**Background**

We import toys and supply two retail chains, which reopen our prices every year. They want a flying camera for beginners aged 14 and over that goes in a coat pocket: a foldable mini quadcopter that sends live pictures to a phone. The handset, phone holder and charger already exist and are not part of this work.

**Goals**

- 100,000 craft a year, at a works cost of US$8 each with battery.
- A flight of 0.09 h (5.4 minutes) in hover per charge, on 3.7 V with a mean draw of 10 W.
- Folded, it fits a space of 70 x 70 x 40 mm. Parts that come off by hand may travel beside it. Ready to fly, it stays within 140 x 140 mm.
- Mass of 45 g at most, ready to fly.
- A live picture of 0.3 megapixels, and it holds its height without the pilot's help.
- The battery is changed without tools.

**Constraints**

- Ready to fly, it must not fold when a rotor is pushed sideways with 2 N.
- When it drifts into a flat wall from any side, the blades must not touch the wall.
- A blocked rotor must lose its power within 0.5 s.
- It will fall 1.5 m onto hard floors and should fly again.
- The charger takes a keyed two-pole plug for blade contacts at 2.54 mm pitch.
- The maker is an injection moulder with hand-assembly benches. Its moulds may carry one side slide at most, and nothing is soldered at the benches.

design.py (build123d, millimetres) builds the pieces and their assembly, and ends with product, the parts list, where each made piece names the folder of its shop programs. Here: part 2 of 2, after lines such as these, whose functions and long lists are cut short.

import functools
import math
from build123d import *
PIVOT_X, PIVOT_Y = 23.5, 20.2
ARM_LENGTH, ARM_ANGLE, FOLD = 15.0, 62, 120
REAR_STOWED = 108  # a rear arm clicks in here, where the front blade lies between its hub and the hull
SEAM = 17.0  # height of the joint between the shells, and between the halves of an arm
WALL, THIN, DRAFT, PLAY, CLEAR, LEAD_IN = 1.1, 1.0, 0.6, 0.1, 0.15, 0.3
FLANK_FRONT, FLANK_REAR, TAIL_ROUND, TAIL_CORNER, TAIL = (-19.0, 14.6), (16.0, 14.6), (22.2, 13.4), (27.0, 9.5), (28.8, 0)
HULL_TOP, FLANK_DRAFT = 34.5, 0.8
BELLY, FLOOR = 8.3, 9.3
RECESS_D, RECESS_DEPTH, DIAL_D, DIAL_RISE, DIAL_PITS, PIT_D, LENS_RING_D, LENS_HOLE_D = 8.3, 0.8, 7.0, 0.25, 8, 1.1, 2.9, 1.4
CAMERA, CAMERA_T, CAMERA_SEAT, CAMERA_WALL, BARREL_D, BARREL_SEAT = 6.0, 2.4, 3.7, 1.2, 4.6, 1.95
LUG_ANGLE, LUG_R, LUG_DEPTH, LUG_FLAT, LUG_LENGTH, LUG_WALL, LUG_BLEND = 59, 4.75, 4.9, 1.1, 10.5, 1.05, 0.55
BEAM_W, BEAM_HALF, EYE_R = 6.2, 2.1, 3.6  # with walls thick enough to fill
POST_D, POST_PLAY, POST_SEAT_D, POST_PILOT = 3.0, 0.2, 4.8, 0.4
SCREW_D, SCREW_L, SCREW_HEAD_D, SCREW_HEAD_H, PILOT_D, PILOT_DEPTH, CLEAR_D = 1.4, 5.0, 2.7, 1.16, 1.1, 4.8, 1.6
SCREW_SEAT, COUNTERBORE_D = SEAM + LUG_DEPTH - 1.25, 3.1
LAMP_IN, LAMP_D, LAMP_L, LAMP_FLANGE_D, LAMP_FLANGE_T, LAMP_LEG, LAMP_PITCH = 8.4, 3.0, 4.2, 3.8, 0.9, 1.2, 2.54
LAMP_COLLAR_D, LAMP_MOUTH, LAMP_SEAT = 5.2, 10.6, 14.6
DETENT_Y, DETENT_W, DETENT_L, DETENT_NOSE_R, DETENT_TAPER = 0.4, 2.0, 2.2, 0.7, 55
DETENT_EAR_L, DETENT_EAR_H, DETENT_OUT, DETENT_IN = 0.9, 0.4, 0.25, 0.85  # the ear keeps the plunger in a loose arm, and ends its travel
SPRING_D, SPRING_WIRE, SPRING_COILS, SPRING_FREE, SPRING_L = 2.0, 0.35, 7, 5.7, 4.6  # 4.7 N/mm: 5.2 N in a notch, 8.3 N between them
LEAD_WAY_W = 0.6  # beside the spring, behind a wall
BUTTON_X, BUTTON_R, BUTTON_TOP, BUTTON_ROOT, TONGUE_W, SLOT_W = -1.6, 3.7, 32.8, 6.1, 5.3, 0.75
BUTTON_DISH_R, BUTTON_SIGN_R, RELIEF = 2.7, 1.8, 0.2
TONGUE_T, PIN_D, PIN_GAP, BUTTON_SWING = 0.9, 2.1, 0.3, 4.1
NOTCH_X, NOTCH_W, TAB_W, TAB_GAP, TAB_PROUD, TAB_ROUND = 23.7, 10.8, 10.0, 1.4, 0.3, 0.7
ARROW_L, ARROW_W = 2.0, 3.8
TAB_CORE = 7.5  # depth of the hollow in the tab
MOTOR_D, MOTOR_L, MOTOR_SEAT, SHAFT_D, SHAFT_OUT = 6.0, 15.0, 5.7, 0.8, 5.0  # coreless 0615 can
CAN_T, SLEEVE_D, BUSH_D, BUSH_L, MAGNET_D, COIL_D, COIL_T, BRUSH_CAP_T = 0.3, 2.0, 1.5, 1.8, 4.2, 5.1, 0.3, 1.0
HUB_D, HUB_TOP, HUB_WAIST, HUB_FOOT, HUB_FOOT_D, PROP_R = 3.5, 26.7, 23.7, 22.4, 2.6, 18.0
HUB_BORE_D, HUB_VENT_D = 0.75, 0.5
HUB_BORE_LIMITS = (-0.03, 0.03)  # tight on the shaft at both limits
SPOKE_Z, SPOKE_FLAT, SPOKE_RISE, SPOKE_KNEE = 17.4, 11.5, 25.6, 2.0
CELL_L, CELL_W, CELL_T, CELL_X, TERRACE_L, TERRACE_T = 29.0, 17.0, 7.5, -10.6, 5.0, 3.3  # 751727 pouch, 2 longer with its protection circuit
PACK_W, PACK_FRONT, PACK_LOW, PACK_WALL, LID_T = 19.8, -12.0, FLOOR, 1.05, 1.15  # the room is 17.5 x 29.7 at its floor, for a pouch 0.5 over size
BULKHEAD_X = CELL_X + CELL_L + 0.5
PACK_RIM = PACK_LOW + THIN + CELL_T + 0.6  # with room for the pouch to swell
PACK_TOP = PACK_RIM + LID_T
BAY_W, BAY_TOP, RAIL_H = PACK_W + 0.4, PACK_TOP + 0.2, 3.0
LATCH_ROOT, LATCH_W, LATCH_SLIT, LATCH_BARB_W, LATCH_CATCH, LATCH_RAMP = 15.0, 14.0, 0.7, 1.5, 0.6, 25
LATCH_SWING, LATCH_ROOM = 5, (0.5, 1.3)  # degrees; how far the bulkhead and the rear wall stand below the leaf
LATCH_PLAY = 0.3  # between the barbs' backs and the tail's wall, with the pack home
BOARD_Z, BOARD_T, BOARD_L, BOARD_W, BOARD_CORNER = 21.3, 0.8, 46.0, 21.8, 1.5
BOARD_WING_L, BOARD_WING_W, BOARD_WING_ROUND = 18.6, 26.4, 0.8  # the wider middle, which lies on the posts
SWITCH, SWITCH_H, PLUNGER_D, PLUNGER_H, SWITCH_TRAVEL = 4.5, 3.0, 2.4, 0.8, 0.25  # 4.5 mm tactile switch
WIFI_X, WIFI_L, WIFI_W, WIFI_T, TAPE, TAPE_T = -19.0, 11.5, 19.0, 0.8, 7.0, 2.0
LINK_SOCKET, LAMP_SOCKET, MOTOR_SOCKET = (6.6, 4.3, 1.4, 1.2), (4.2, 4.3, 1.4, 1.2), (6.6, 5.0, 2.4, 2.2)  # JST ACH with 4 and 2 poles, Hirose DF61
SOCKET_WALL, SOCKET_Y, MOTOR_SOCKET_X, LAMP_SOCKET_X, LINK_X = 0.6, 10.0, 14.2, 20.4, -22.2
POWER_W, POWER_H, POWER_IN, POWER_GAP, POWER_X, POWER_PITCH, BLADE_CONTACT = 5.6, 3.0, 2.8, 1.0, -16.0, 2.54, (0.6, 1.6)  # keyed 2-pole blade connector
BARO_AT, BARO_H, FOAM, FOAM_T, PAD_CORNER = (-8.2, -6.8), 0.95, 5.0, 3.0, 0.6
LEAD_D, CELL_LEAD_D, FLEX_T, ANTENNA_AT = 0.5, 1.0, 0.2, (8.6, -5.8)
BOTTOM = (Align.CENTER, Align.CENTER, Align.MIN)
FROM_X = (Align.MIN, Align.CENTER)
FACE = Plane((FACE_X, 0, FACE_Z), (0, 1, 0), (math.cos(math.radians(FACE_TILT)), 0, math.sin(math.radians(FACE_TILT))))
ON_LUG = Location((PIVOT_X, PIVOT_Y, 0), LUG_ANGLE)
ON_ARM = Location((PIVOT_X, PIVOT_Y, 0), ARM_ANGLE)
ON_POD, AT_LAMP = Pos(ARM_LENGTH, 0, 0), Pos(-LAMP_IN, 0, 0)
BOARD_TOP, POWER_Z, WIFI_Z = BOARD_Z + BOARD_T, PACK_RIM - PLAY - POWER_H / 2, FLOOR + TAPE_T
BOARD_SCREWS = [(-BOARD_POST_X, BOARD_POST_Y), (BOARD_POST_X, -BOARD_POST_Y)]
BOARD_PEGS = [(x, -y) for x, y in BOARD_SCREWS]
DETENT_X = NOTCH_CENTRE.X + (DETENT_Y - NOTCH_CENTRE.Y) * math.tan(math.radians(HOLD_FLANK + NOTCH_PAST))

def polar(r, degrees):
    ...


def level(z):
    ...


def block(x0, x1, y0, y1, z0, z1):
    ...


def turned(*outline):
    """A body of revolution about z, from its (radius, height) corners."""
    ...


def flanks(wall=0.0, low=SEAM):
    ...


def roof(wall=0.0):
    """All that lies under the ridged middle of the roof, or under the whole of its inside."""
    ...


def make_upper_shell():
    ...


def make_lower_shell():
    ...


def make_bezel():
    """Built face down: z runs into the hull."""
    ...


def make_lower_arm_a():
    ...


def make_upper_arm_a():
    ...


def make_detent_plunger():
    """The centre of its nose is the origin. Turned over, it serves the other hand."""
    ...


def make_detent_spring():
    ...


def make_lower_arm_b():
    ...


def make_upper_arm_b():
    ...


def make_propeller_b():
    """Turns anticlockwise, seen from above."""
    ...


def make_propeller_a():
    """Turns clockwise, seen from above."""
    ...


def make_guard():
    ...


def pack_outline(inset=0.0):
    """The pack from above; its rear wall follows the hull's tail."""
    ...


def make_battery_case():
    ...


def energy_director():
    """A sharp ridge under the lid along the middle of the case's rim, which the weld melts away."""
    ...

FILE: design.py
@functools.cache
def make_battery_lid():
    """Two slits make a leaf of its rear part. Pressing the tab down lowers the leaf's two square barbs under the top of the bay's mouth."""
    front, crest = NOTCH_X + TAB_GAP, BAY_TOP + LATCH_CATCH
    with BuildPart() as tab:
        with BuildSketch(level(PACK_TOP)), Locations((front - PLAY, 0)):
            Rectangle(TAIL[0], TAB_W + PLAY, align=FROM_X)
        extrude(amount=HULL_TOP - PACK_TOP, taper=DRAFT)
        add(flanks(0.05), mode=Mode.INTERSECT)
        add(Pos(0, 0, TAB_PROUD) * roof(), mode=Mode.INTERSECT)
        fillet(tab.faces().sort_by(Axis.Z)[-1].edges().sort_by(Axis.X)[-1], TAB_ROUND)
        with BuildSketch(level(PACK_TOP + 6)), Locations((front + LEAD_IN, 0)):  # the arrow that says which way the pack goes in
            Polygon((0, 0), (ARROW_L, -ARROW_W / 2), (ARROW_L, ARROW_W / 2), align=None)
        add(extrude(amount=4, mode=Mode.PRIVATE) & Pos(0, 0, TAB_PROUD + RELIEF) * roof())
    with BuildPart() as barbs:
        with BuildSketch(Plane.XZ.offset(-LATCH_W / 2)):
            knee = TAIL_CORNER[0] - THIN
            Polygon((knee - (crest - PACK_TOP) / math.tan(math.radians(LATCH_RAMP)), PACK_TOP), (TAIL[0], PACK_TOP), (TAIL[0], crest), (knee, crest), align=None)
        extrude(amount=LATCH_BARB_W, dir=(0, -1, 0))
        mirror(about=Plane.XZ)
        add(flanks(WALL + LATCH_PLAY), mode=Mode.INTERSECT)
    with BuildPart() as lid:
        with BuildSketch(level(PACK_RIM)):
            add(pack_outline())
            with Locations(*[(LATCH_ROOT, way * (LATCH_W + LATCH_SLIT) / 2) for way in (1, -1)]):
                RectangleRounded(TAIL[0], LATCH_SLIT, LATCH_SLIT / 2 - 0.05, align=FROM_X, mode=Mode.SUBTRACT)
        extrude(amount=LID_T)
        chamfer(lid.faces().sort_by(Axis.Z)[-1].edges().group_by(Axis.X)[0], 0.5)
        add([tab.part, barbs.part])
        with BuildSketch(level(PACK_RIM)), Locations((front + THIN, 0)):  # the tab is cored from beneath
            Rectangle(1.3, TAB_W - 2 * THIN, align=FROM_X)
        extrude(amount=TAB_CORE, taper=DRAFT, mode=Mode.SUBTRACT)
        with BuildSketch(level(PACK_RIM)):  # locating ribs
            inner = PACK_W / 2 - PACK_WALL - PLAY
            with Locations((PACK_FRONT + PACK_WALL + PLAY, inner - 0.4)):
                Rectangle(THIN, 4, align=(Align.MIN, Align.MAX))
            with Locations((BULKHEAD_X + PACK_WALL + PLAY, inner)):
                Rectangle(5, inner - LATCH_W / 2 - LATCH_SLIT, align=(Align.MIN, Align.MAX))
            mirror(about=Plane.XZ)
        extrude(amount=1, dir=(0, 0, -1))
        add(energy_director())
    return lid.part


# ---------------------------------------------------------------- boards
def make_flight_board():
    with BuildPart() as board:
        with BuildSketch() as outline:
            RectangleRounded(BOARD_L, BOARD_W, BOARD_CORNER)
            RectangleRounded(BOARD_WING_L, BOARD_WING_W, BOARD_WING_ROUND)
            fillet(outline.vertices().filter_by(lambda v: math.isclose(abs(v.X), BOARD_WING_L / 2) and math.isclose(abs(v.Y), BOARD_W / 2)), BOARD_WING_ROUND)
            with Locations(*BOARD_SCREWS, *BOARD_PEGS):
                Circle(CLEAR_D / 2, mode=Mode.SUBTRACT)
        extrude(amount=BOARD_T)
    return board.part


def pad(size, thickness):
    with BuildPart() as part:
        with BuildSketch():
            RectangleRounded(size, size, PAD_CORNER)
        extrude(amount=thickness)
    return part.part


def make_barometer_pad():
    return pad(FOAM, FOAM_T)


def make_foam_tape():
    return pad(TAPE, TAPE_T)


# ---------------------------------------------------------------- bought parts
def make_screw():
    r, head = SCREW_D / 2, SCREW_HEAD_D / 2
    with BuildPart() as screw:
        add(turned((0, -SCREW_L), (0.15, -SCREW_L), (r, 0.8 * SCREW_D - SCREW_L), (r, 0), (head, 0), (head, 0.65), (head - 0.15, 0.95), (0.7 * head, SCREW_HEAD_H), (0, SCREW_HEAD_H)))
        with BuildSketch(Plane.XZ):
            Polygon((-0.9, SCREW_HEAD_H), (-0.3, 0.4), (0.3, 0.4), (0.9, SCREW_HEAD_H), align=None)
        recess = extrude(amount=0.2, both=True, mode=Mode.SUBTRACT)
        add(recess.rotate(Axis.Z, 90), mode=Mode.SUBTRACT)
    return screw.part


def make_motor_can():
    """Steel can with the sleeve that carries magnet and bushes; the rear cap's face is at z = 0."""
    r, under = MOTOR_D / 2, MOTOR_L - CAN_T
    return turned((r - CAN_T, 0), (r, 0), (r, MOTOR_L - 0.2), (r - 0.2, MOTOR_L), (SLEEVE_D / 2, MOTOR_L), (SLEEVE_D / 2, MOTOR_L + 0.3), (BUSH_D / 2, MOTOR_L + 0.3),
                  (BUSH_D / 2, 3.7), (SLEEVE_D / 2, 3.7), (SLEEVE_D / 2, under), (r - CAN_T, under))


def tube(bore, outside, length):
    with BuildPart() as part:
        with BuildSketch():
            Circle(outside / 2)
            Circle(bore / 2, mode=Mode.SUBTRACT)
        extrude(amount=length)
    return part.part


def make_motor_magnet():
    return tube(SLEEVE_D, MAGNET_D, MOTOR_L - 5.5)


def make_motor_bush():
    return tube(SHAFT_D + 0.04, BUSH_D, BUSH_L)


def make_motor_brush_cap():
    with BuildPart() as cap:
        add(turned((0, 0), (MOTOR_D / 2 - CAN_T, 0), (MOTOR_D / 2 - CAN_T, BRUSH_CAP_T), (0.6, BRUSH_CAP_T), (0.6, 0.6), (0, 0.6)))
        with PolarLocations(0, 2):
            add([block(1.2, 1.9, 0.6, 1.3, BRUSH_CAP_T, 2.2), block(-0.5, 1.2, 0.77, 0.87, 1.5, 2.1)])
    return cap.part


def make_motor_rotor():
    """Shaft, commutator and the ironless cup winding."""
    r, coil = SHAFT_D / 2, COIL_D / 2
    return turned((0, 0.63), (r, 0.7), (r, 1.3), (0.75, 1.3), (0.75, 2.7), (coil, 2.7), (coil, MOTOR_L - 1), (coil - COIL_T, MOTOR_L - 1), (coil - COIL_T, 3.3), (0.7, 3.3), (0.7, 3.6), (r, 3.6),
                  (r, MOTOR_L + SHAFT_OUT - 0.1), (r - 0.1, MOTOR_L + SHAFT_OUT), (0, MOTOR_L + SHAFT_OUT))


def make_lamp():
    """3 mm LED, dome down, with its legs cropped; its flange lies on z = 0."""
    with BuildPart() as lamp:
        Cylinder(LAMP_D / 2, LAMP_L, align=(Align.CENTER, Align.CENTER, Align.MAX))
        fillet(lamp.faces().sort_by(Axis.Z)[0].edges(), LAMP_D / 2 - 0.05)
        Cylinder(LAMP_FLANGE_D / 2, LAMP_FLANGE_T, align=BOTTOM)
        with Locations((0, 0, LAMP_FLANGE_T)), GridLocations(LAMP_PITCH, 0, 2, 1):
            Box(0.5, 0.5, LAMP_LEG, align=BOTTOM)
    return lamp.part


def make_camera():
    """In the bezel's frame."""
    with BuildPart() as camera:
        add(turned((0, 0.7), (LENS_HOLE_D / 2 - CLEAR, 0.9), (LENS_HOLE_D / 2 - CLEAR, BARREL_SEAT + CLEAR), (BARREL_D / 2, BARREL_SEAT + CLEAR), (BARREL_D / 2, CAMERA_SEAT), (0, CAMERA_SEAT)))
        with Locations((0, 0, CAMERA_SEAT)):
            Box(CAMERA, CAMERA, CAMERA_T, align=BOTTOM)
    return camera.part


def make_barometer():
    with BuildPart() as chip:
        Box(2.5, 2.0, BARO_H, align=BOTTOM)
    return chip.part


def make_wifi_module():
    with BuildPart() as module:
        with BuildSketch():
            RectangleRounded(WIFI_L, WIFI_W, 2)
        extrude(amount=WIFI_T)
        with Locations((2.0, -0.5, WIFI_T)):  # video and radio chip
            Box(6, 6, 0.9, align=BOTTOM)
        with Locations((-2.8, 0, WIFI_T)):  # socket for the camera's flat cable
            Box(2.6, 6.5, 1.0, align=BOTTOM)
        with Locations((2.6, -5.6, WIFI_T)):  # crystal
            Box(3.2, 2.5, 0.7, align=BOTTOM)
    return module.part


def make_cell():
    """Pouch with the protection circuit folded on its terrace; its front end is at x = 0."""
    with BuildPart() as cell:
        add(block(TERRACE_L, CELL_L, -CELL_W / 2, CELL_W / 2, 0, CELL_T))
        fillet(cell.edges().filter_by(Axis.X), 1.2)
        add(block(0, TERRACE_L, 1 - CELL_W / 2, CELL_W / 2 - 1, 0, TERRACE_T))
    return cell.part


def power_key(play):
    """The keyed section of the battery connector, across x."""
    w, h = POWER_W / 2 + play, POWER_H / 2 + play
    with BuildSketch(Plane.YZ) as key:
        Polygon((-w, -h), (w - 0.8, -h), (w, 0.8 - h), (w, h), (-w, h), align=None)
    return key.sketch


def make_battery_plug():
    """Its two collars straddle the case's front wall, whose outer face is at x = 0."""
    with BuildPart() as plug:
        extrude(power_key(0), POWER_GAP + POWER_IN, dir=(-1, 0, 0))
        add(block(0, THIN + PLAY, -POWER_W / 2, POWER_W / 2, -POWER_H / 2, POWER_H / 2))
        add([block(x, x + 0.6, -POWER_W / 2 - 0.7, POWER_W / 2 + 0.7, -POWER_H / 2, POWER_H / 2) for x in (-PLAY - 0.6, THIN + PLAY)])
        with BuildSketch(Plane.YZ.offset(-POWER_GAP - POWER_IN)):
            with GridLocations(POWER_PITCH, 0, 2, 1):
                Rectangle(*BLADE_CONTACT)
        extrude(amount=POWER_IN + LEAD_IN, mode=Mode.SUBTRACT)
    return plug.part


def make_battery_socket():
    """Hangs under the board; its mouth is at x = 0."""
    with BuildPart() as socket:
        add(block(-POWER_IN - 2.2, 0, -POWER_W / 2 - 0.9, POWER_W / 2 + 0.9, -POWER_H / 2 - 0.9, BOARD_Z - POWER_Z))
        extrude(power_key(PLAY), POWER_IN + LEAD_IN, dir=(-1, 0, 0), mode=Mode.SUBTRACT)
        chamfer(socket.faces().sort_by(Axis.X)[-1].inner_wires()[0].edges(), LEAD_IN)
        with BuildSketch(Plane.YZ.offset(-POWER_IN - LEAD_IN)):
            with GridLocations(POWER_PITCH, 0, 2, 1):
                Rectangle(*BLADE_CONTACT)
        extrude(amount=POWER_IN)
    return socket.part


def socket(width, depth, height, _pitch):
    """Takes its plug from above; the leads leave at x = 0, toward +x."""
    half = width / 2 - SOCKET_WALL
    with BuildPart() as part:
        add(block(-depth, 0, -width / 2, width / 2, 0, height))
        add(block(SOCKET_WALL - depth, 0, -half, half, 0.2, height), mode=Mode.SUBTRACT)
        add([block(-0.5, 0, y - 0.2, y + 0.2, 0.2, height) for y in (-half, half)])  # keys
    return part.part


def plug(width, depth, height, _pitch):
    half = width / 2 - SOCKET_WALL
    with BuildPart() as part:
        add(block(SOCKET_WALL - depth, -0.5, -half - 0.01, half + 0.01, 0.2, height))
        add(block(-0.5, 0, 0.25 - half, half - 0.25, 0.2, height))
    return part.part


def make_lead_socket():
    return socket(*LINK_SOCKET)


def make_lead_plug():
    return plug(*LINK_SOCKET)


def make_motor_socket():
    return socket(*MOTOR_SOCKET)


def make_motor_plug():
    return plug(*MOTOR_SOCKET)


def make_lamp_socket():
    return socket(*LAMP_SOCKET)


def make_lamp_plug():
    return plug(*LAMP_SOCKET)


def make_switch_body():
    with BuildPart() as body:
        Box(SWITCH, SWITCH, SWITCH_H, align=BOTTOM)
        with Locations((0, 0, SWITCH_H - 1.5 - SWITCH_TRAVEL)):
            Cylinder(PLUNGER_D / 2 + 0.03, 2, align=BOTTOM, mode=Mode.SUBTRACT)
            Cylinder(PLUNGER_D / 2 + 0.5, 0.6 + SWITCH_TRAVEL, align=BOTTOM, mode=Mode.SUBTRACT)
    return body.part


def make_switch_plunger():
    r, foot = PLUNGER_D / 2, SWITCH_H - 1.5
    return turned((0, foot), (r + 0.45, foot), (r + 0.45, foot + 0.6), (r, foot + 0.6), (r, SWITCH_H + PLUNGER_H), (0, SWITCH_H + PLUNGER_H))


# ---------------------------------------------------------------- the four corners
# name: side in x, side in y, angle of the blades from the long axis. Hand A comes first.
CORNERS = {"rear right": (1, 1, -31), "front left": (-1, -1, -25), "front right": (-1, 1, 27), "rear left": (1, -1, 21)}
SIDES = [(sx, sy) for sx, sy, _ in CORNERS.values()]


def heading(sx, sy, angle):
    return math.degrees(math.atan2(sy * polar(1, angle)[1], sx * polar(1, angle)[0]))


ARMS = [Location((sx * PIVOT_X, sy * PIVOT_Y, 0), heading(sx, sy, ARM_ANGLE)) for sx, sy in SIDES]
PODS = [arm * ON_POD for arm in ARMS]
MOTORS = [pod * Pos(0, 0, MOTOR_SEAT) for pod in PODS]
HUBS = [Location(pod.position, blades) for pod, (_, _, blades) in zip(PODS, CORNERS.values())]
LAMPS = [Location((sx * PIVOT_X, sy * PIVOT_Y, LAMP_SEAT), heading(sx, sy, LUG_ANGLE)) * AT_LAMP * Rot(0, 0, 90) for sx, sy in SIDES]
DETENTS = [arm * Pos(DETENT_X, sx * sy * DETENT_Y, SEAM) * Rot(90 - 90 * sx * sy, 0, 0) for arm, (sx, sy) in zip(ARMS, SIDES)]
SPRINGS = [detent * Pos(DETENT_L, 0, 0) * Rot(0, 90, 0) for detent in DETENTS]
MOTOR_SOCKETS, LAMP_SOCKETS = ([Location((sx * x, sy * SOCKET_Y, BOARD_TOP), 90 * sy) for sx, sy in SIDES] for x in (MOTOR_SOCKET_X, LAMP_SOCKET_X))
AT_LINK = Location((LINK_X, 0, BOARD_TOP), 180)


# ---------------------------------------------------------------- wiring
def wire(d, colour, *points):
    return {"d": d, "finish": f"{colour} plastic", "through": [[body, [round(v, 3) for v in at], [round(v, 3) for v in Vector(way).normalized()]] for body, at, way in points]}


def corner_wires(name):
    """The leads of one corner's motor and lamp. Folding winds the motor's further round the post, and draws 5 of their 8 of slack from a loop behind the fence."""
    sx, sy, _ = CORNERS[name]
    arm, down, up, inward, across = f"{name} arm", (0, 0, -1), (0, 0, 1), (-1, 0, 0), (0, -1, 0)
    bend, high, way_y = 1.6, SEAM + 0.8, THIN + LEAD_WAY_W / 2 - BEAM_W / 2

    def hull(at, way):
        return "hull", (sx * at[0], sy * at[1], at[2]), (sx * way[0], sy * way[1], way[2])

    def on(place, body, at, way):
        return body, *hull(tuple((place * Pos(at)).position), tuple(Vector(way).rotate(Axis.Z, place.orientation.Z)))[1:]

    def to_plug(centre, sizes, k):
        """Up past the board's edge, and over it to the plug."""
        x, z = centre + (k - 0.5) * sizes[3], BOARD_TOP + sizes[2] / 2
        return [hull((x, SOCKET_Y + 0.3 + bend, z - bend), up), hull((x, SOCKET_Y + 0.3, z), across), hull((x, SOCKET_Y, z), across)]

    wires = []
    for k, colour in enumerate(("blue", "red") if sx == sy else ("white", "black")):
        duct, y, z, r, gallery = ARM_LENGTH - 3.5, 0.7 - 1.4 * k, high - 0.52 * k, POST_D / 2 + 0.3 + 0.52 * k, 12.35 - 0.52 * k
        in_arm = [((ARM_LENGTH, y, MOTOR_SEAT), down), ((ARM_LENGTH, y, 3.2), down), (((ARM_LENGTH + duct) / 2, y, 1.4), inward), ((duct, y, 3.2), up),
                  ((duct, -0.3 - 0.6 * k, z - 2.2), up), ((duct - 1.3, -1.45 - 0.2 * k, z - 0.1), (-1, -0.6 + 0.25 * k, 0.25)), ((duct - 2.6, way_y, z), inward),
                  ((3.2, way_y, z), inward), ((1.6, way_y + 0.4 - 0.45 * k, high - 0.15 * k), (-1, -0.1 - 0.1 * k, 0.2 * k))]
        in_lug = [*(((*polar(r, angle), high), (*polar(1, angle - 90), 0)) for angle in (262, 213)), ((-3.4, -0.52 * k, high), inward), ((0.6 - LAMP_IN, -0.52 * k, high), inward)]
        loop = [((17.4, gallery, high), inward), ((15.8, gallery, high - bend), down), ((14.1, gallery, high - 2 * bend - 0.1), inward), ((12.4, gallery, high - bend), up)]
        wires.append(wire(LEAD_D, colour, *(on(ON_ARM, arm, *p) for p in in_arm), *(on(ON_LUG, "hull", *p) for p in in_lug), *(hull(*p) for p in loop), *to_plug(MOTOR_SOCKET_X, MOTOR_SOCKET, k)))
    for k, colour in enumerate(("black", "red")[::sx * sy]):
        leg = on(ON_LUG, "hull", (-LAMP_IN, (0.5 - k) * LAMP_PITCH, LAMP_SEAT + LAMP_FLANGE_T + LAMP_LEG), up)
        wires.append(wire(LEAD_D, colour, leg, *to_plug(LAMP_SOCKET_X, LAMP_SOCKET, k)))
    return wires

def hull_wires():
    down, up, forward, aft = (0, 0, -1), (0, 0, 1), (-1, 0, 0), (1, 0, 0)
    pins, pads = BOARD_TOP + LINK_SOCKET[2] / 2, WIFI_Z + WIFI_T
    link = [wire(LEAD_D, colour, ("hull", (LINK_X, y, pins), forward), ("hull", (LINK_X - 0.4, y, pins), forward), ("hull", (LINK_X - 2, y, pins - 1.6), down),
                 ("hull", (WIFI_X - 2.5, y + 6, pads + 1), down), ("hull", (WIFI_X - 2.5, y + 6, pads), down))
            for y, colour in zip([(k - 1.5) * LINK_SOCKET[3] for k in range(4)], ("red", "yellow", "white", "black"))]
    flex = wire(FLEX_T, "#b8741a", ("hull", FACE.from_local_coords((0, -2, CAMERA_SEAT + CAMERA_T)), FACE.z_dir), ("hull", (-21.0, 0, 16.8), aft), ("hull", (-19.5, 0, 15.4), down),
                ("hull", (-21.0, 0, 14.0), forward), ("hull", (-23.4, 0, 14.0), forward), ("hull", (-24.1, 0, 13.3), down), ("hull", (WIFI_X - 4.1, 0, pads + 0.5), aft))
    radio = wire(0.6, "grey", ("hull", (*ANTENNA_AT, BOARD_TOP), up), ("hull", (ANTENNA_AT[0] - 4, -6.5, 27.0), forward), ("hull", (-8, -5, 28.5), forward), ("hull", (-19, -3, 27.5), (-1, 0.2, -0.3)))
    video = wire(0.6, "grey", ("hull", (WIFI_X - 1.6, -6.5, pads), up), ("hull", (-23.5, -6, 16), (-0.4, 0, 1)), ("hull", (-25.5, -2.5, 24), (0, 1, 0.2)), ("hull", (-25.5, 6, 24), (0.1, 1, -0.1)),
                 ("hull", (-21.0, 8.5, 25.3), (1, 0.2, 0.2)))
    cell = [wire(CELL_LEAD_D, colour, ("battery", (CELL_X + TERRACE_L - 0.6, y, PACK_LOW + THIN + TERRACE_T), up), ("battery", (PACK_FRONT + THIN + PLAY + 0.6, y, POWER_Z), forward))
            for y, colour in ((POWER_PITCH / 2, "red"), (-POWER_PITCH / 2, "black"))]
    return link + [flex, radio, video] + cell


if __name__ == "__main__":
    lower_a, upper_a, lower_b, upper_b = make_lower_arm_a(), make_upper_arm_a(), make_lower_arm_b(), make_upper_arm_b()
    propeller_a, propeller_b, guard, screw, lamp = make_propeller_a(), make_propeller_b(), make_guard(), make_screw(), make_lamp()
    can, magnet, bush, brush_cap, rotor = make_motor_can(), make_motor_magnet(), make_motor_bush(), make_motor_brush_cap(), make_motor_rotor()
    plunger, spring = make_detent_plunger(), make_detent_spring()
    motor_socket, motor_plug, lamp_socket, lamp_plug = make_motor_socket(), make_motor_plug(), make_lamp_socket(), make_lamp_plug()
    assembly = Compound(children=[
        Location() * make_lower_shell(),  # Lower shell-1
        Location() * make_upper_shell(),  # Upper shell-1
        FACE.location * make_bezel(),  # Bezel-1
        FACE.location * make_camera(),  # Camera-1
        *[Pos(sx * PIVOT_X, sy * PIVOT_Y, SCREW_SEAT) * screw for sx, sy in SIDES],  # Pivot screw
        *[place * lower_a for place in ARMS[:2]],  # Lower arm A
        *[place * upper_a for place in ARMS[:2]],  # Upper arm A
        *[place * lower_b for place in ARMS[2:]],  # Lower arm B
        *[place * upper_b for place in ARMS[2:]],  # Upper arm B
        *[place * plunger for place in DETENTS],  # Detent plunger
        *[place * spring for place in SPRINGS],  # Detent spring
        *[place * can for place in MOTORS],  # Motor can
        *[place * Pos(0, 0, 4) * magnet for place in MOTORS],  # Motor magnet
        *[place * Pos(0, 0, z) * bush for z in (3.7, MOTOR_L + 0.6 - BUSH_L) for place in MOTORS],  # Motor bush
        *[place * brush_cap for place in MOTORS],  # Motor brush cap
        *[place * rotor for place in MOTORS],  # Motor rotor
        *[place * propeller_a for place in HUBS[:2]],  # Propeller A
        *[place * propeller_b for place in HUBS[2:]],  # Propeller B
        *[place * guard for place in PODS],  # Guard
        *[place * lamp for place in LAMPS[1:3]],  # Blue lamp
        *[place * lamp for place in LAMPS[::3]],  # Red lamp
        Pos(0, 0, BOARD_Z) * make_flight_board(),  # Flight board-1
        *[Pos(x, y, BOARD_TOP) * screw for x, y in BOARD_SCREWS],  # Board screw
        Pos(BUTTON_X, 0, BOARD_TOP) * make_switch_body(),  # Switch body-1
        Pos(BUTTON_X, 0, BOARD_TOP) * make_switch_plunger(),  # Switch plunger-1
        Pos(*BARO_AT, BOARD_TOP) * make_barometer(),  # Barometer-1
        Pos(*BARO_AT, BOARD_TOP) * make_barometer_pad(),  # Barometer pad-1
        *[place * motor_socket for place in MOTOR_SOCKETS],  # Motor socket
        *[place * motor_plug for place in MOTOR_SOCKETS],  # Motor plug
        *[place * lamp_socket for place in LAMP_SOCKETS],  # Lamp socket
        *[place * lamp_plug for place in LAMP_SOCKETS],  # Lamp plug
        AT_LINK * make_lead_socket(),  # Lead socket-1
        AT_LINK * make_lead_plug(),  # Lead plug-1
        Pos(PACK_FRONT - POWER_GAP, 0, POWER_Z) * make_battery_socket(),  # Battery socket-1
        Pos(WIFI_X, 0, FLOOR) * make_foam_tape(),  # Foam tape-1
        Pos(WIFI_X, 0, WIFI_Z) * make_wifi_module(),  # Wi-Fi module-1
        Location() * make_battery_case(),  # Battery case-1
        Location() * make_battery_lid(),  # Battery lid-1
        Pos(CELL_X, 0, PACK_LOW + THIN) * make_cell(),  # Cell-1
        Pos(PACK_FRONT, 0, POWER_Z) * make_battery_plug(),  # Battery plug-1
    ])

    RED, BLACK, GREY = "#b8323c plastic", "#333232 plastic", "#48484b plastic"
    MOTOR = "coreless DC motor 0615, 3.7 V, 59000 rpm unloaded, 0.9 ohm, 1.5 A with its propeller, 0.8 mm shaft"
    TACTILE = "tactile switch 4.5 x 4.5 x 3.8 SMD, 1.6 N, 12 V 50 mA"
    NAMES = list(CORNERS)
    LOWERS = ["Lower arm A-1", "Lower arm A-2", "Lower arm B-1", "Lower arm B-2"]
    UPPERS = [name.replace("Lower", "Upper") for name in LOWERS]
    PROPELLERS = ["Propeller A-1", "Propeller A-2", "Propeller B-1", "Propeller B-2"]
    LAMP_NAMES = ["Red lamp-1", "Blue lamp-1", "Blue lamp-2", "Red lamp-2"]
    STATORS = [[f"Motor can-{k}", f"Motor magnet-{k}", f"Motor bush-{k}", f"Motor bush-{k + 4}", f"Motor brush cap-{k}"] for k in (1, 2, 3, 4)]
    PACK = ["Battery case-1", "Battery lid-1", "Cell-1", "Battery plug-1"]
    OUTWARD = [[*polar(1, heading(sx, sy, ARM_ANGLE)), 0] for sx, sy in SIDES]
    SOCKET_NAMES = [f"{use} socket-{k}" for use in ("Motor", "Lamp") for k in (1, 2, 3, 4)] + ["Lead socket-1"]
    PLUG_NAMES = [name.replace("socket", "plug") for name in SOCKET_NAMES]
    STOWED, BLADES_STOWED = {-1: FOLD, 1: REAR_STOWED}, {-1: 5, 1: 18}  # front and rear: the fold, and the blades' angle from the long axis
    BLADES_IN_LINE = [round((-sy * BLADES_STOWED[sx] - sx * sy * STOWED[sx] - blades) % 180) for sx, sy, blades in CORNERS.values()]
    SPIN = [-sx * sy for sx, sy in SIDES]
    UP = [0, 0, 1]
    GUARD_OFF, TURNS = 12, 5 * 360

    product = {
        "name": "Folding mini camera quadcopter",
        "yearly": 100000,
        "pieces": {
            "Upper shell": {"folder": "upper_shell", "material": "ABS", "finish": RED},
            "Lower shell": {"folder": "lower_shell", "material": "ABS", "finish": BLACK},
            "Bezel": {"folder": "bezel", "material": "ABS", "finish": BLACK},
            "Lower arm A": {"folder": "lower_arm_a", "material": "ABS", "finish": BLACK},
            "Upper arm A": {"folder": "upper_arm_a", "material": "ABS", "finish": BLACK},
            "Lower arm B": {"folder": "lower_arm_b", "material": "ABS", "finish": BLACK},
            "Upper arm B": {"folder": "upper_arm_b", "material": "ABS", "finish": BLACK},
            "Detent plunger": {"folder": "detent_plunger", "material": "acetal (POM)", "finish": "white plastic"},
            "Detent spring": {"folder": "detent_spring", "material": "spring steel", "finish": "steel"},
            "Propeller A": {"folder": "propeller_a", "material": "PP", "finish": GREY},
            "Propeller B": {"folder": "propeller_b", "material": "PP", "finish": GREY},
            "Guard": {"folder": "guard", "material": "PP", "finish": GREY, "flexible": True},
            "Battery case": {"folder": "battery_case", "material": "ABS", "finish": BLACK},
            "Battery lid": {"folder": "battery_lid", "material": "ABS", "finish": BLACK},
            "Flight board": {"folder": "flight_board", "material": "FR4", "finish": "green plastic"},
            "Barometer pad": {"folder": "barometer_pad", "material": "foam", "finish": "black foam"},
            "Foam tape": {"folder": "foam_tape", "material": "foam", "finish": "white foam"},
            "Pivot screw": {"bought": "TAPPING 1.4x5", "finish": "blackened steel"},
            "Board screw": {"bought": "TAPPING 1.4x5"},
            "Motor can": {"bought": MOTOR, "material": "steel", "finish": "chrome", "grams": 0.7},
            "Motor magnet": {"bought": MOTOR, "material": "steel", "finish": "steel", "grams": 0.72},
            "Motor bush": {"bought": MOTOR, "material": "sintered bronze", "finish": "brass", "grams": 0.015},
            "Motor brush cap": {"bought": MOTOR, "material": "PBT-GF30", "finish": "white plastic", "grams": 0.05},
            "Motor rotor": {"bought": MOTOR, "material": "steel", "finish": "steel", "grams": 0.4},  # a steel shaft with a copper winding
            "Blue lamp": {"bought": "blue LED lamp, 3 mm, 3 V 15 mA, legs cropped", "material": "acrylic", "finish": "#4060ff plastic", "grams": 0.08},
            "Red lamp": {"bought": "red LED lamp, 3 mm, 2 V 15 mA, legs cropped", "material": "acrylic", "finish": "#ff3020 plastic", "grams": 0.08},
            "Camera": {"bought": "camera module 0.3 MP, 6 x 6, with lens and flat cable, 2.8 V", "material": "PC", "finish": "black plastic", "grams": 0.25},
            "Barometer": {"bought": "barometric pressure sensor BMP280, 2.5 x 2 x 0.95, 3 V", "material": "stainless steel 304", "finish": "steel", "grams": 0.01},
            "Wi-Fi module": {"bought": "Wi-Fi video module 2.4 GHz, 3.7 V 0.7 W", "material": "FR4", "finish": "#1d4f8a plastic", "grams": 0.9},
            "Cell": {"bought": "lithium-polymer pouch cell 751727, 3.7 V 250 mAh 30C (60C in bursts), with protection circuit and thermistor", "material": "aluminium", "finish": "aluminium", "grams": 7.0},
            "Battery plug": {"bought": "keyed 2-pole battery plug for blade contacts, 2.54 pitch, 7 A", "material": "PA6", "finish": "white plastic", "grams": 0.15},
            "Battery socket": {"bought": "keyed 2-pole right-angle battery socket with blade contacts, 2.54 pitch, 7 A", "material": "PA6", "finish": "white plastic", "grams": 0.3},
            "Lead socket": {"bought": "JST ACH socket BM04B-ACHSS, 4 poles, 2 A", "material": "PA6", "finish": "white plastic", "grams": 0.08},
            "Lead plug": {"bought": "JST ACH plug ACHR-04V-S, 4 poles, 2 A", "material": "PA6", "finish": "white plastic", "grams": 0.05},
            "Motor socket": {"bought": "Hirose DF61 socket, keyed, 2 poles, 5 A", "material": "PA6", "finish": "black plastic", "grams": 0.08},
            "Motor plug": {"bought": "Hirose DF61 plug, keyed, 2 poles, 5 A", "material": "PA6", "finish": "black plastic", "grams": 0.06},
            "Lamp socket": {"bought": "JST ACH socket BM02B-ACHSS, 2 poles, 2 A", "material": "PA6", "finish": "white plastic", "grams": 0.04},
            "Lamp plug": {"bought": "JST ACH plug ACHR-02V-S, 2 poles, 2 A", "material": "PA6", "finish": "white plastic", "grams": 0.03},
            "Switch body": {"bought": TACTILE, "material": "PA6", "finish": "steel", "grams": 0.1},
            "Switch plunger": {"bought": TACTILE, "material": "PA6", "finish": "black plastic", "grams": 0.02},
        },
        "bodies": {
            "hull": ["Lower shell-1"],
            **{f"{name} arm": [LOWERS[k], UPPERS[k], *STATORS[k], f"Detent spring-{k + 1}"] for k, name in enumerate(NAMES)},
            **{f"{name} detent": [f"Detent plunger-{k + 1}"] for k, name in enumerate(NAMES)},
            **{f"{name} rotor": [f"Motor rotor-{k + 1}", PROPELLERS[k]] for k, name in enumerate(NAMES)},
            **{f"{name} guard": [f"Guard-{k + 1}"] for k, name in enumerate(NAMES)},
            "battery": PACK,
            "plunger": ["Switch plunger-1"],
        },
        "joins": [
            *[[UPPERS[k], LOWERS[k], "snap"] for k in range(4)],
            *[[f"Motor can-{k + 1}", LOWERS[k], "press"] for k in range(4)],  # on crush ribs
            *[[PROPELLERS[k], f"Motor rotor-{k + 1}", "press"] for k in range(4)],
            *[[name, "Lower shell-1", "glue"] for name in LAMP_NAMES],  # hot melt on the flange, which peels for a change
            ["Camera-1", "Bezel-1", "glue"],
            ["Foam tape-1", "Lower shell-1", "glue"], ["Wi-Fi module-1", "Foam tape-1", "glue"],
            ["Barometer pad-1", "Flight board-1", "glue"],  # along two edges; its dry middle is squeezed a third over the sensor
            *[[name, "Flight board-1", "solder"] for name in ("Switch body-1", "Barometer-1", "Battery socket-1", *SOCKET_NAMES)],
            *[[*pair, "press"] for pair in zip(PLUG_NAMES, SOCKET_NAMES)],  # the connector's own lock and contacts hold it
            ["Cell-1", "Battery case-1", "glue"],
            ["Battery lid-1", "Battery case-1", "weld"],  # ultrasonic
        ],
        "joints": [
            # the detent holds an open arm with about 40 N mm (2.7 N at the pod), against 2.4 from a stalled motor; guard and blades only have to be out of the way for the whole fold
            *[{"name": f"{name} fold", "type": "hinge", "on": "hull", "moves": f"{name} arm", "at": [sx * PIVOT_X, sy * PIVOT_Y, SEAM], "axis": [0, 0, sx * sy], "range": [0, FOLD],
               "after": {f"{name} guard": GUARD_OFF, f"{name} rotor": BLADES_IN_LINE[k]}, "holds_by": [f"Detent plunger-{k + 1}", "Lower shell-1"]} for k, (name, (sx, sy)) in enumerate(zip(NAMES, SIDES))],
            *[{"name": f"{name} detent", "type": "slide", "on": f"{name} arm", "moves": f"{name} detent", "at": list(DETENTS[k].position), "axis": OUTWARD[k], "range": [-DETENT_OUT, DETENT_IN]}
              for k, name in enumerate(NAMES)],
            *[{"name": f"{name} rotor", "type": "hinge", "on": f"{name} arm", "moves": f"{name} rotor", "at": list(MOTORS[k].position), "axis": UP} for k, name in enumerate(NAMES)],
            *[{"name": f"{name} guard", "type": "slide", "on": "hull", "moves": f"{name} guard", "at": [*list(PODS[k].position)[:2], SPOKE_Z], "axis": OUTWARD[k], "range": [0, GUARD_OFF],
               "loose": True, "holds_by": [f"Guard-{k + 1}", UPPERS[k]]} for k, name in enumerate(NAMES)],
            {"name": "battery", "type": "slide", "on": "hull", "moves": "battery", "at": [0, 0, PACK_LOW], "axis": [1, 0, 0], "range": [0, 42], "comes_out": True,
             "after": {"battery latch": LATCH_SWING}, "holds_by": ["battery latch", "Upper shell-1"]},
            {"name": "switch", "type": "slide", "on": "hull", "moves": "plunger", "at": [BUTTON_X, 0, BOARD_TOP], "axis": [0, 0, -1], "range": [0, SWITCH_TRAVEL]},
        ],
        "limbs": [
            {"name": "button", "of": "Upper shell-1", "box": [[BUTTON_X - BUTTON_R - 0.05, -BUTTON_R - 0.05, BOARD_TOP], [BUTTON_ROOT, BUTTON_R + 0.05, HULL_TOP]],
             "at": [BUTTON_ROOT, 0, 31.4], "axis": [0, -1, 0], "range": [0, BUTTON_SWING]},
            {"name": "battery latch", "of": "Battery lid-1", "box": [[LATCH_ROOT + LATCH_SLIT / 2, -LATCH_W / 2 - PLAY, PACK_RIM - PLAY], [TAIL[0] + 1, LATCH_W / 2 + PLAY, HULL_TOP]],
             "at": [LATCH_ROOT + LATCH_SLIT / 2, 0, PACK_RIM + LID_T / 2], "axis": [0, 1, 0], "range": [0, LATCH_SWING]},
        ],
        "followers": [
            {"joint": "switch", "between": ["Switch plunger-1", "button"], "toward": -1},
            *[{"joint": f"{name} detent", "between": [f"Detent plunger-{k + 1}", "Lower shell-1"], "toward": -1} for k, name in enumerate(NAMES)],
        ],
        "springs": [{"copy": f"Detent spring-{k + 1}", "from": [f"{name} detent", list(SPRINGS[k].position)], "to": [f"{name} arm", list((SPRINGS[k] * Pos(0, 0, SPRING_L)).position)]}
                    for k, name in enumerate(NAMES)],
        "bends": [[f"Guard-{k + 1}", UPPERS[k]] for k in range(4)],
        "stops": [{"joint": f"{name} fold", "at": end, "between": [LOWERS[k], "Lower shell-1"]} for k, name in enumerate(NAMES) for end in (0, FOLD)]
                 + [{"joint": f"{name} detent", "at": end, "between": [f"Detent plunger-{k + 1}", LOWERS[k]]} for k, name in enumerate(NAMES) for end in (-DETENT_OUT, DETENT_IN)],
        # Each rotor hovers at 28,000 rpm on 0.5 N mm and 0.9 A (0.093 N of thrust); at full throttle it reaches 36,000 rpm on 0.83 N mm and 1.5 A (0.155 N)
        "drives": [{"joint": f"{name} rotor", "by": [f"Motor can-{k + 1}", f"Motor rotor-{k + 1}"], "rated": 0.0006, "peak": 0.0024, "speed": 354000} for k, name in enumerate(NAMES)],
        "balances": True,
        # Rails: VBAT, 3.7 V, 2.9 A in hover and 6.3 A at full throttle from the 7.5 A cell, through its protection circuit and the keyed plug to the flight board.
        #   VSW, 3.7 V and 0.3 A, behind the transistor Q5, which the button turns on and the controller holds: lamps, power light and Wi-Fi module.
        #   The controller lets go after 2 minutes without flight, so that the Wi-Fi module doesn't stand hot in still air.
        #   +3V0, 30 mA, from the regulator: controller, receiver, inertial sensor and barometer, all on the board.
        # Each motor, 1.5 A at full throttle and 4.1 A stalled: VBAT and its 5 A low-side transistor, Q1 to Q4, by two leads and a 5 A plug of its own.
        #   The controller reads a 50 milliohm shunt under each transistor, and stops all motors once one has stayed over 2 A for 0.1 s, which a rotor that runs up never does.
        #   Four stalled at once pull the cell down to about 10 A for that time, within its 15 A burst rating.
        # Each lamp, 15 mA: VSW through its resistor and the transistor Q7, by two leads and a plug of its own. The power light on the board shines through the roof.
        # Wi-Fi module: VSW, ground and two serial lines from the plug at the board's front edge; the camera hangs on its flat cable. Each radio has a wire aerial.
        # Stop: a radio command, or the button, turns off all four motor transistors; their gates are pulled low when the controller is off.
        "cables": [lead for name in NAMES for lead in corner_wires(name)] + hull_wires(),
        "order": [
            *[{"group": f"{name} arm", "steps": [{"put": [LOWERS[k]]}, {"put": [*STATORS[k], f"Motor rotor-{k + 1}"], "from": UP, "travel": 16},
                                                 {"put": [f"Detent plunger-{k + 1}"], "from": UP, "travel": 6}, {"put": [f"Detent spring-{k + 1}"], "from": UP, "travel": 6},
                                                 {"put": [UPPERS[k]], "from": UP, "travel": 16}]}
              for k, name in enumerate(NAMES)],
            {"group": "nose", "steps": [{"put": ["Bezel-1"]}, {"put": ["Camera-1"], "from": list(FACE.z_dir), "travel": 8}]},
            {"group": "board", "steps": [{"put": ["Flight board-1"]}, {"put": ["Switch body-1", "Switch plunger-1"], "from": UP, "travel": 6},
                                         {"put": SOCKET_NAMES, "from": UP, "travel": 6}, {"put": ["Battery socket-1"], "from": [0, 0, -1], "travel": 8},
                                         {"put": ["Barometer-1"], "from": UP, "travel": 6}, {"put": ["Barometer pad-1"], "from": UP, "travel": 6}]},
            {"group": "pack", "steps": [{"put": ["Battery case-1"]}, {"put": ["Cell-1"], "from": UP, "travel": 22}, {"put": ["Battery plug-1"], "from": UP, "travel": 8},
                                        {"put": ["Battery lid-1"], "from": UP, "travel": 14}]},
            {"put": ["Lower shell-1"]},
            {"put": LAMP_NAMES, "from": UP, "travel": 14},
            {"put": ["Foam tape-1"], "from": UP, "travel": 14},
            {"put": ["Wi-Fi module-1"], "from": UP, "travel": 14},
            {"put": ["@nose"], "from": list(FACE.y_dir), "travel": 14},
            *[{"put": [f"@{name} arm"], "from": UP, "travel": 24} for name in NAMES],
            {"put": ["@board"], "from": UP, "travel": 16},
            {"put": ["Board screw-1", "Board screw-2"], "from": UP, "travel": 10},
            {"put": PLUG_NAMES, "from": UP, "travel": 6},
            {"put": ["Upper shell-1"], "from": UP, "travel": 16},
            {"put": [f"Pivot screw-{k}" for k in (1, 2, 3, 4)], "from": UP, "travel": 18},
            {"put": PROPELLERS, "from": UP, "travel": 12},
            *[{"put": [f"Guard-{k + 1}"], "from": OUTWARD[k], "travel": GUARD_OFF} for k in range(4)],
            {"put": ["@pack"], "from": [1, 0, 0], "travel": 45},
        ],
        "show": [
            {"move": {"button": BUTTON_SWING}, "seconds": 0.3}, {"move": {"button": 0}, "light": True, "seconds": 0.3},
            {"move": {f"{name} rotor": SPIN[k] * TURNS for k, name in enumerate(NAMES)}, "seconds": 2.0, "steady": True},
            {"move": {**{f"{name} rotor": SPIN[k] * TURNS + BLADES_IN_LINE[k] for k, name in enumerate(NAMES)}, **{f"{name} guard": GUARD_OFF for name in NAMES}}, "seconds": 0.6},
            *[{"move": {f"{name} fold": angle for name in NAMES if end in name}, "seconds": 0.7} for end, angle in (("front", FOLD), ("rear", REAR_STOWED), ("rear", 0), ("front", 0))],
            {"move": {f"{name} guard": 0 for name in NAMES}, "seconds": 0.5},
        ],
        "tolerances": {name: {"features": [{"at": [0, 0, HUB_WAIST], "d": HUB_BORE_D, "size": list(HUB_BORE_LIMITS)}]} for name in ("Propeller A", "Propeller B")},
        "spec": {"size": [117, 122, None], "grams": 36, "volts": 3.7, "watts": 10, "run_hours": 0.09},
    }
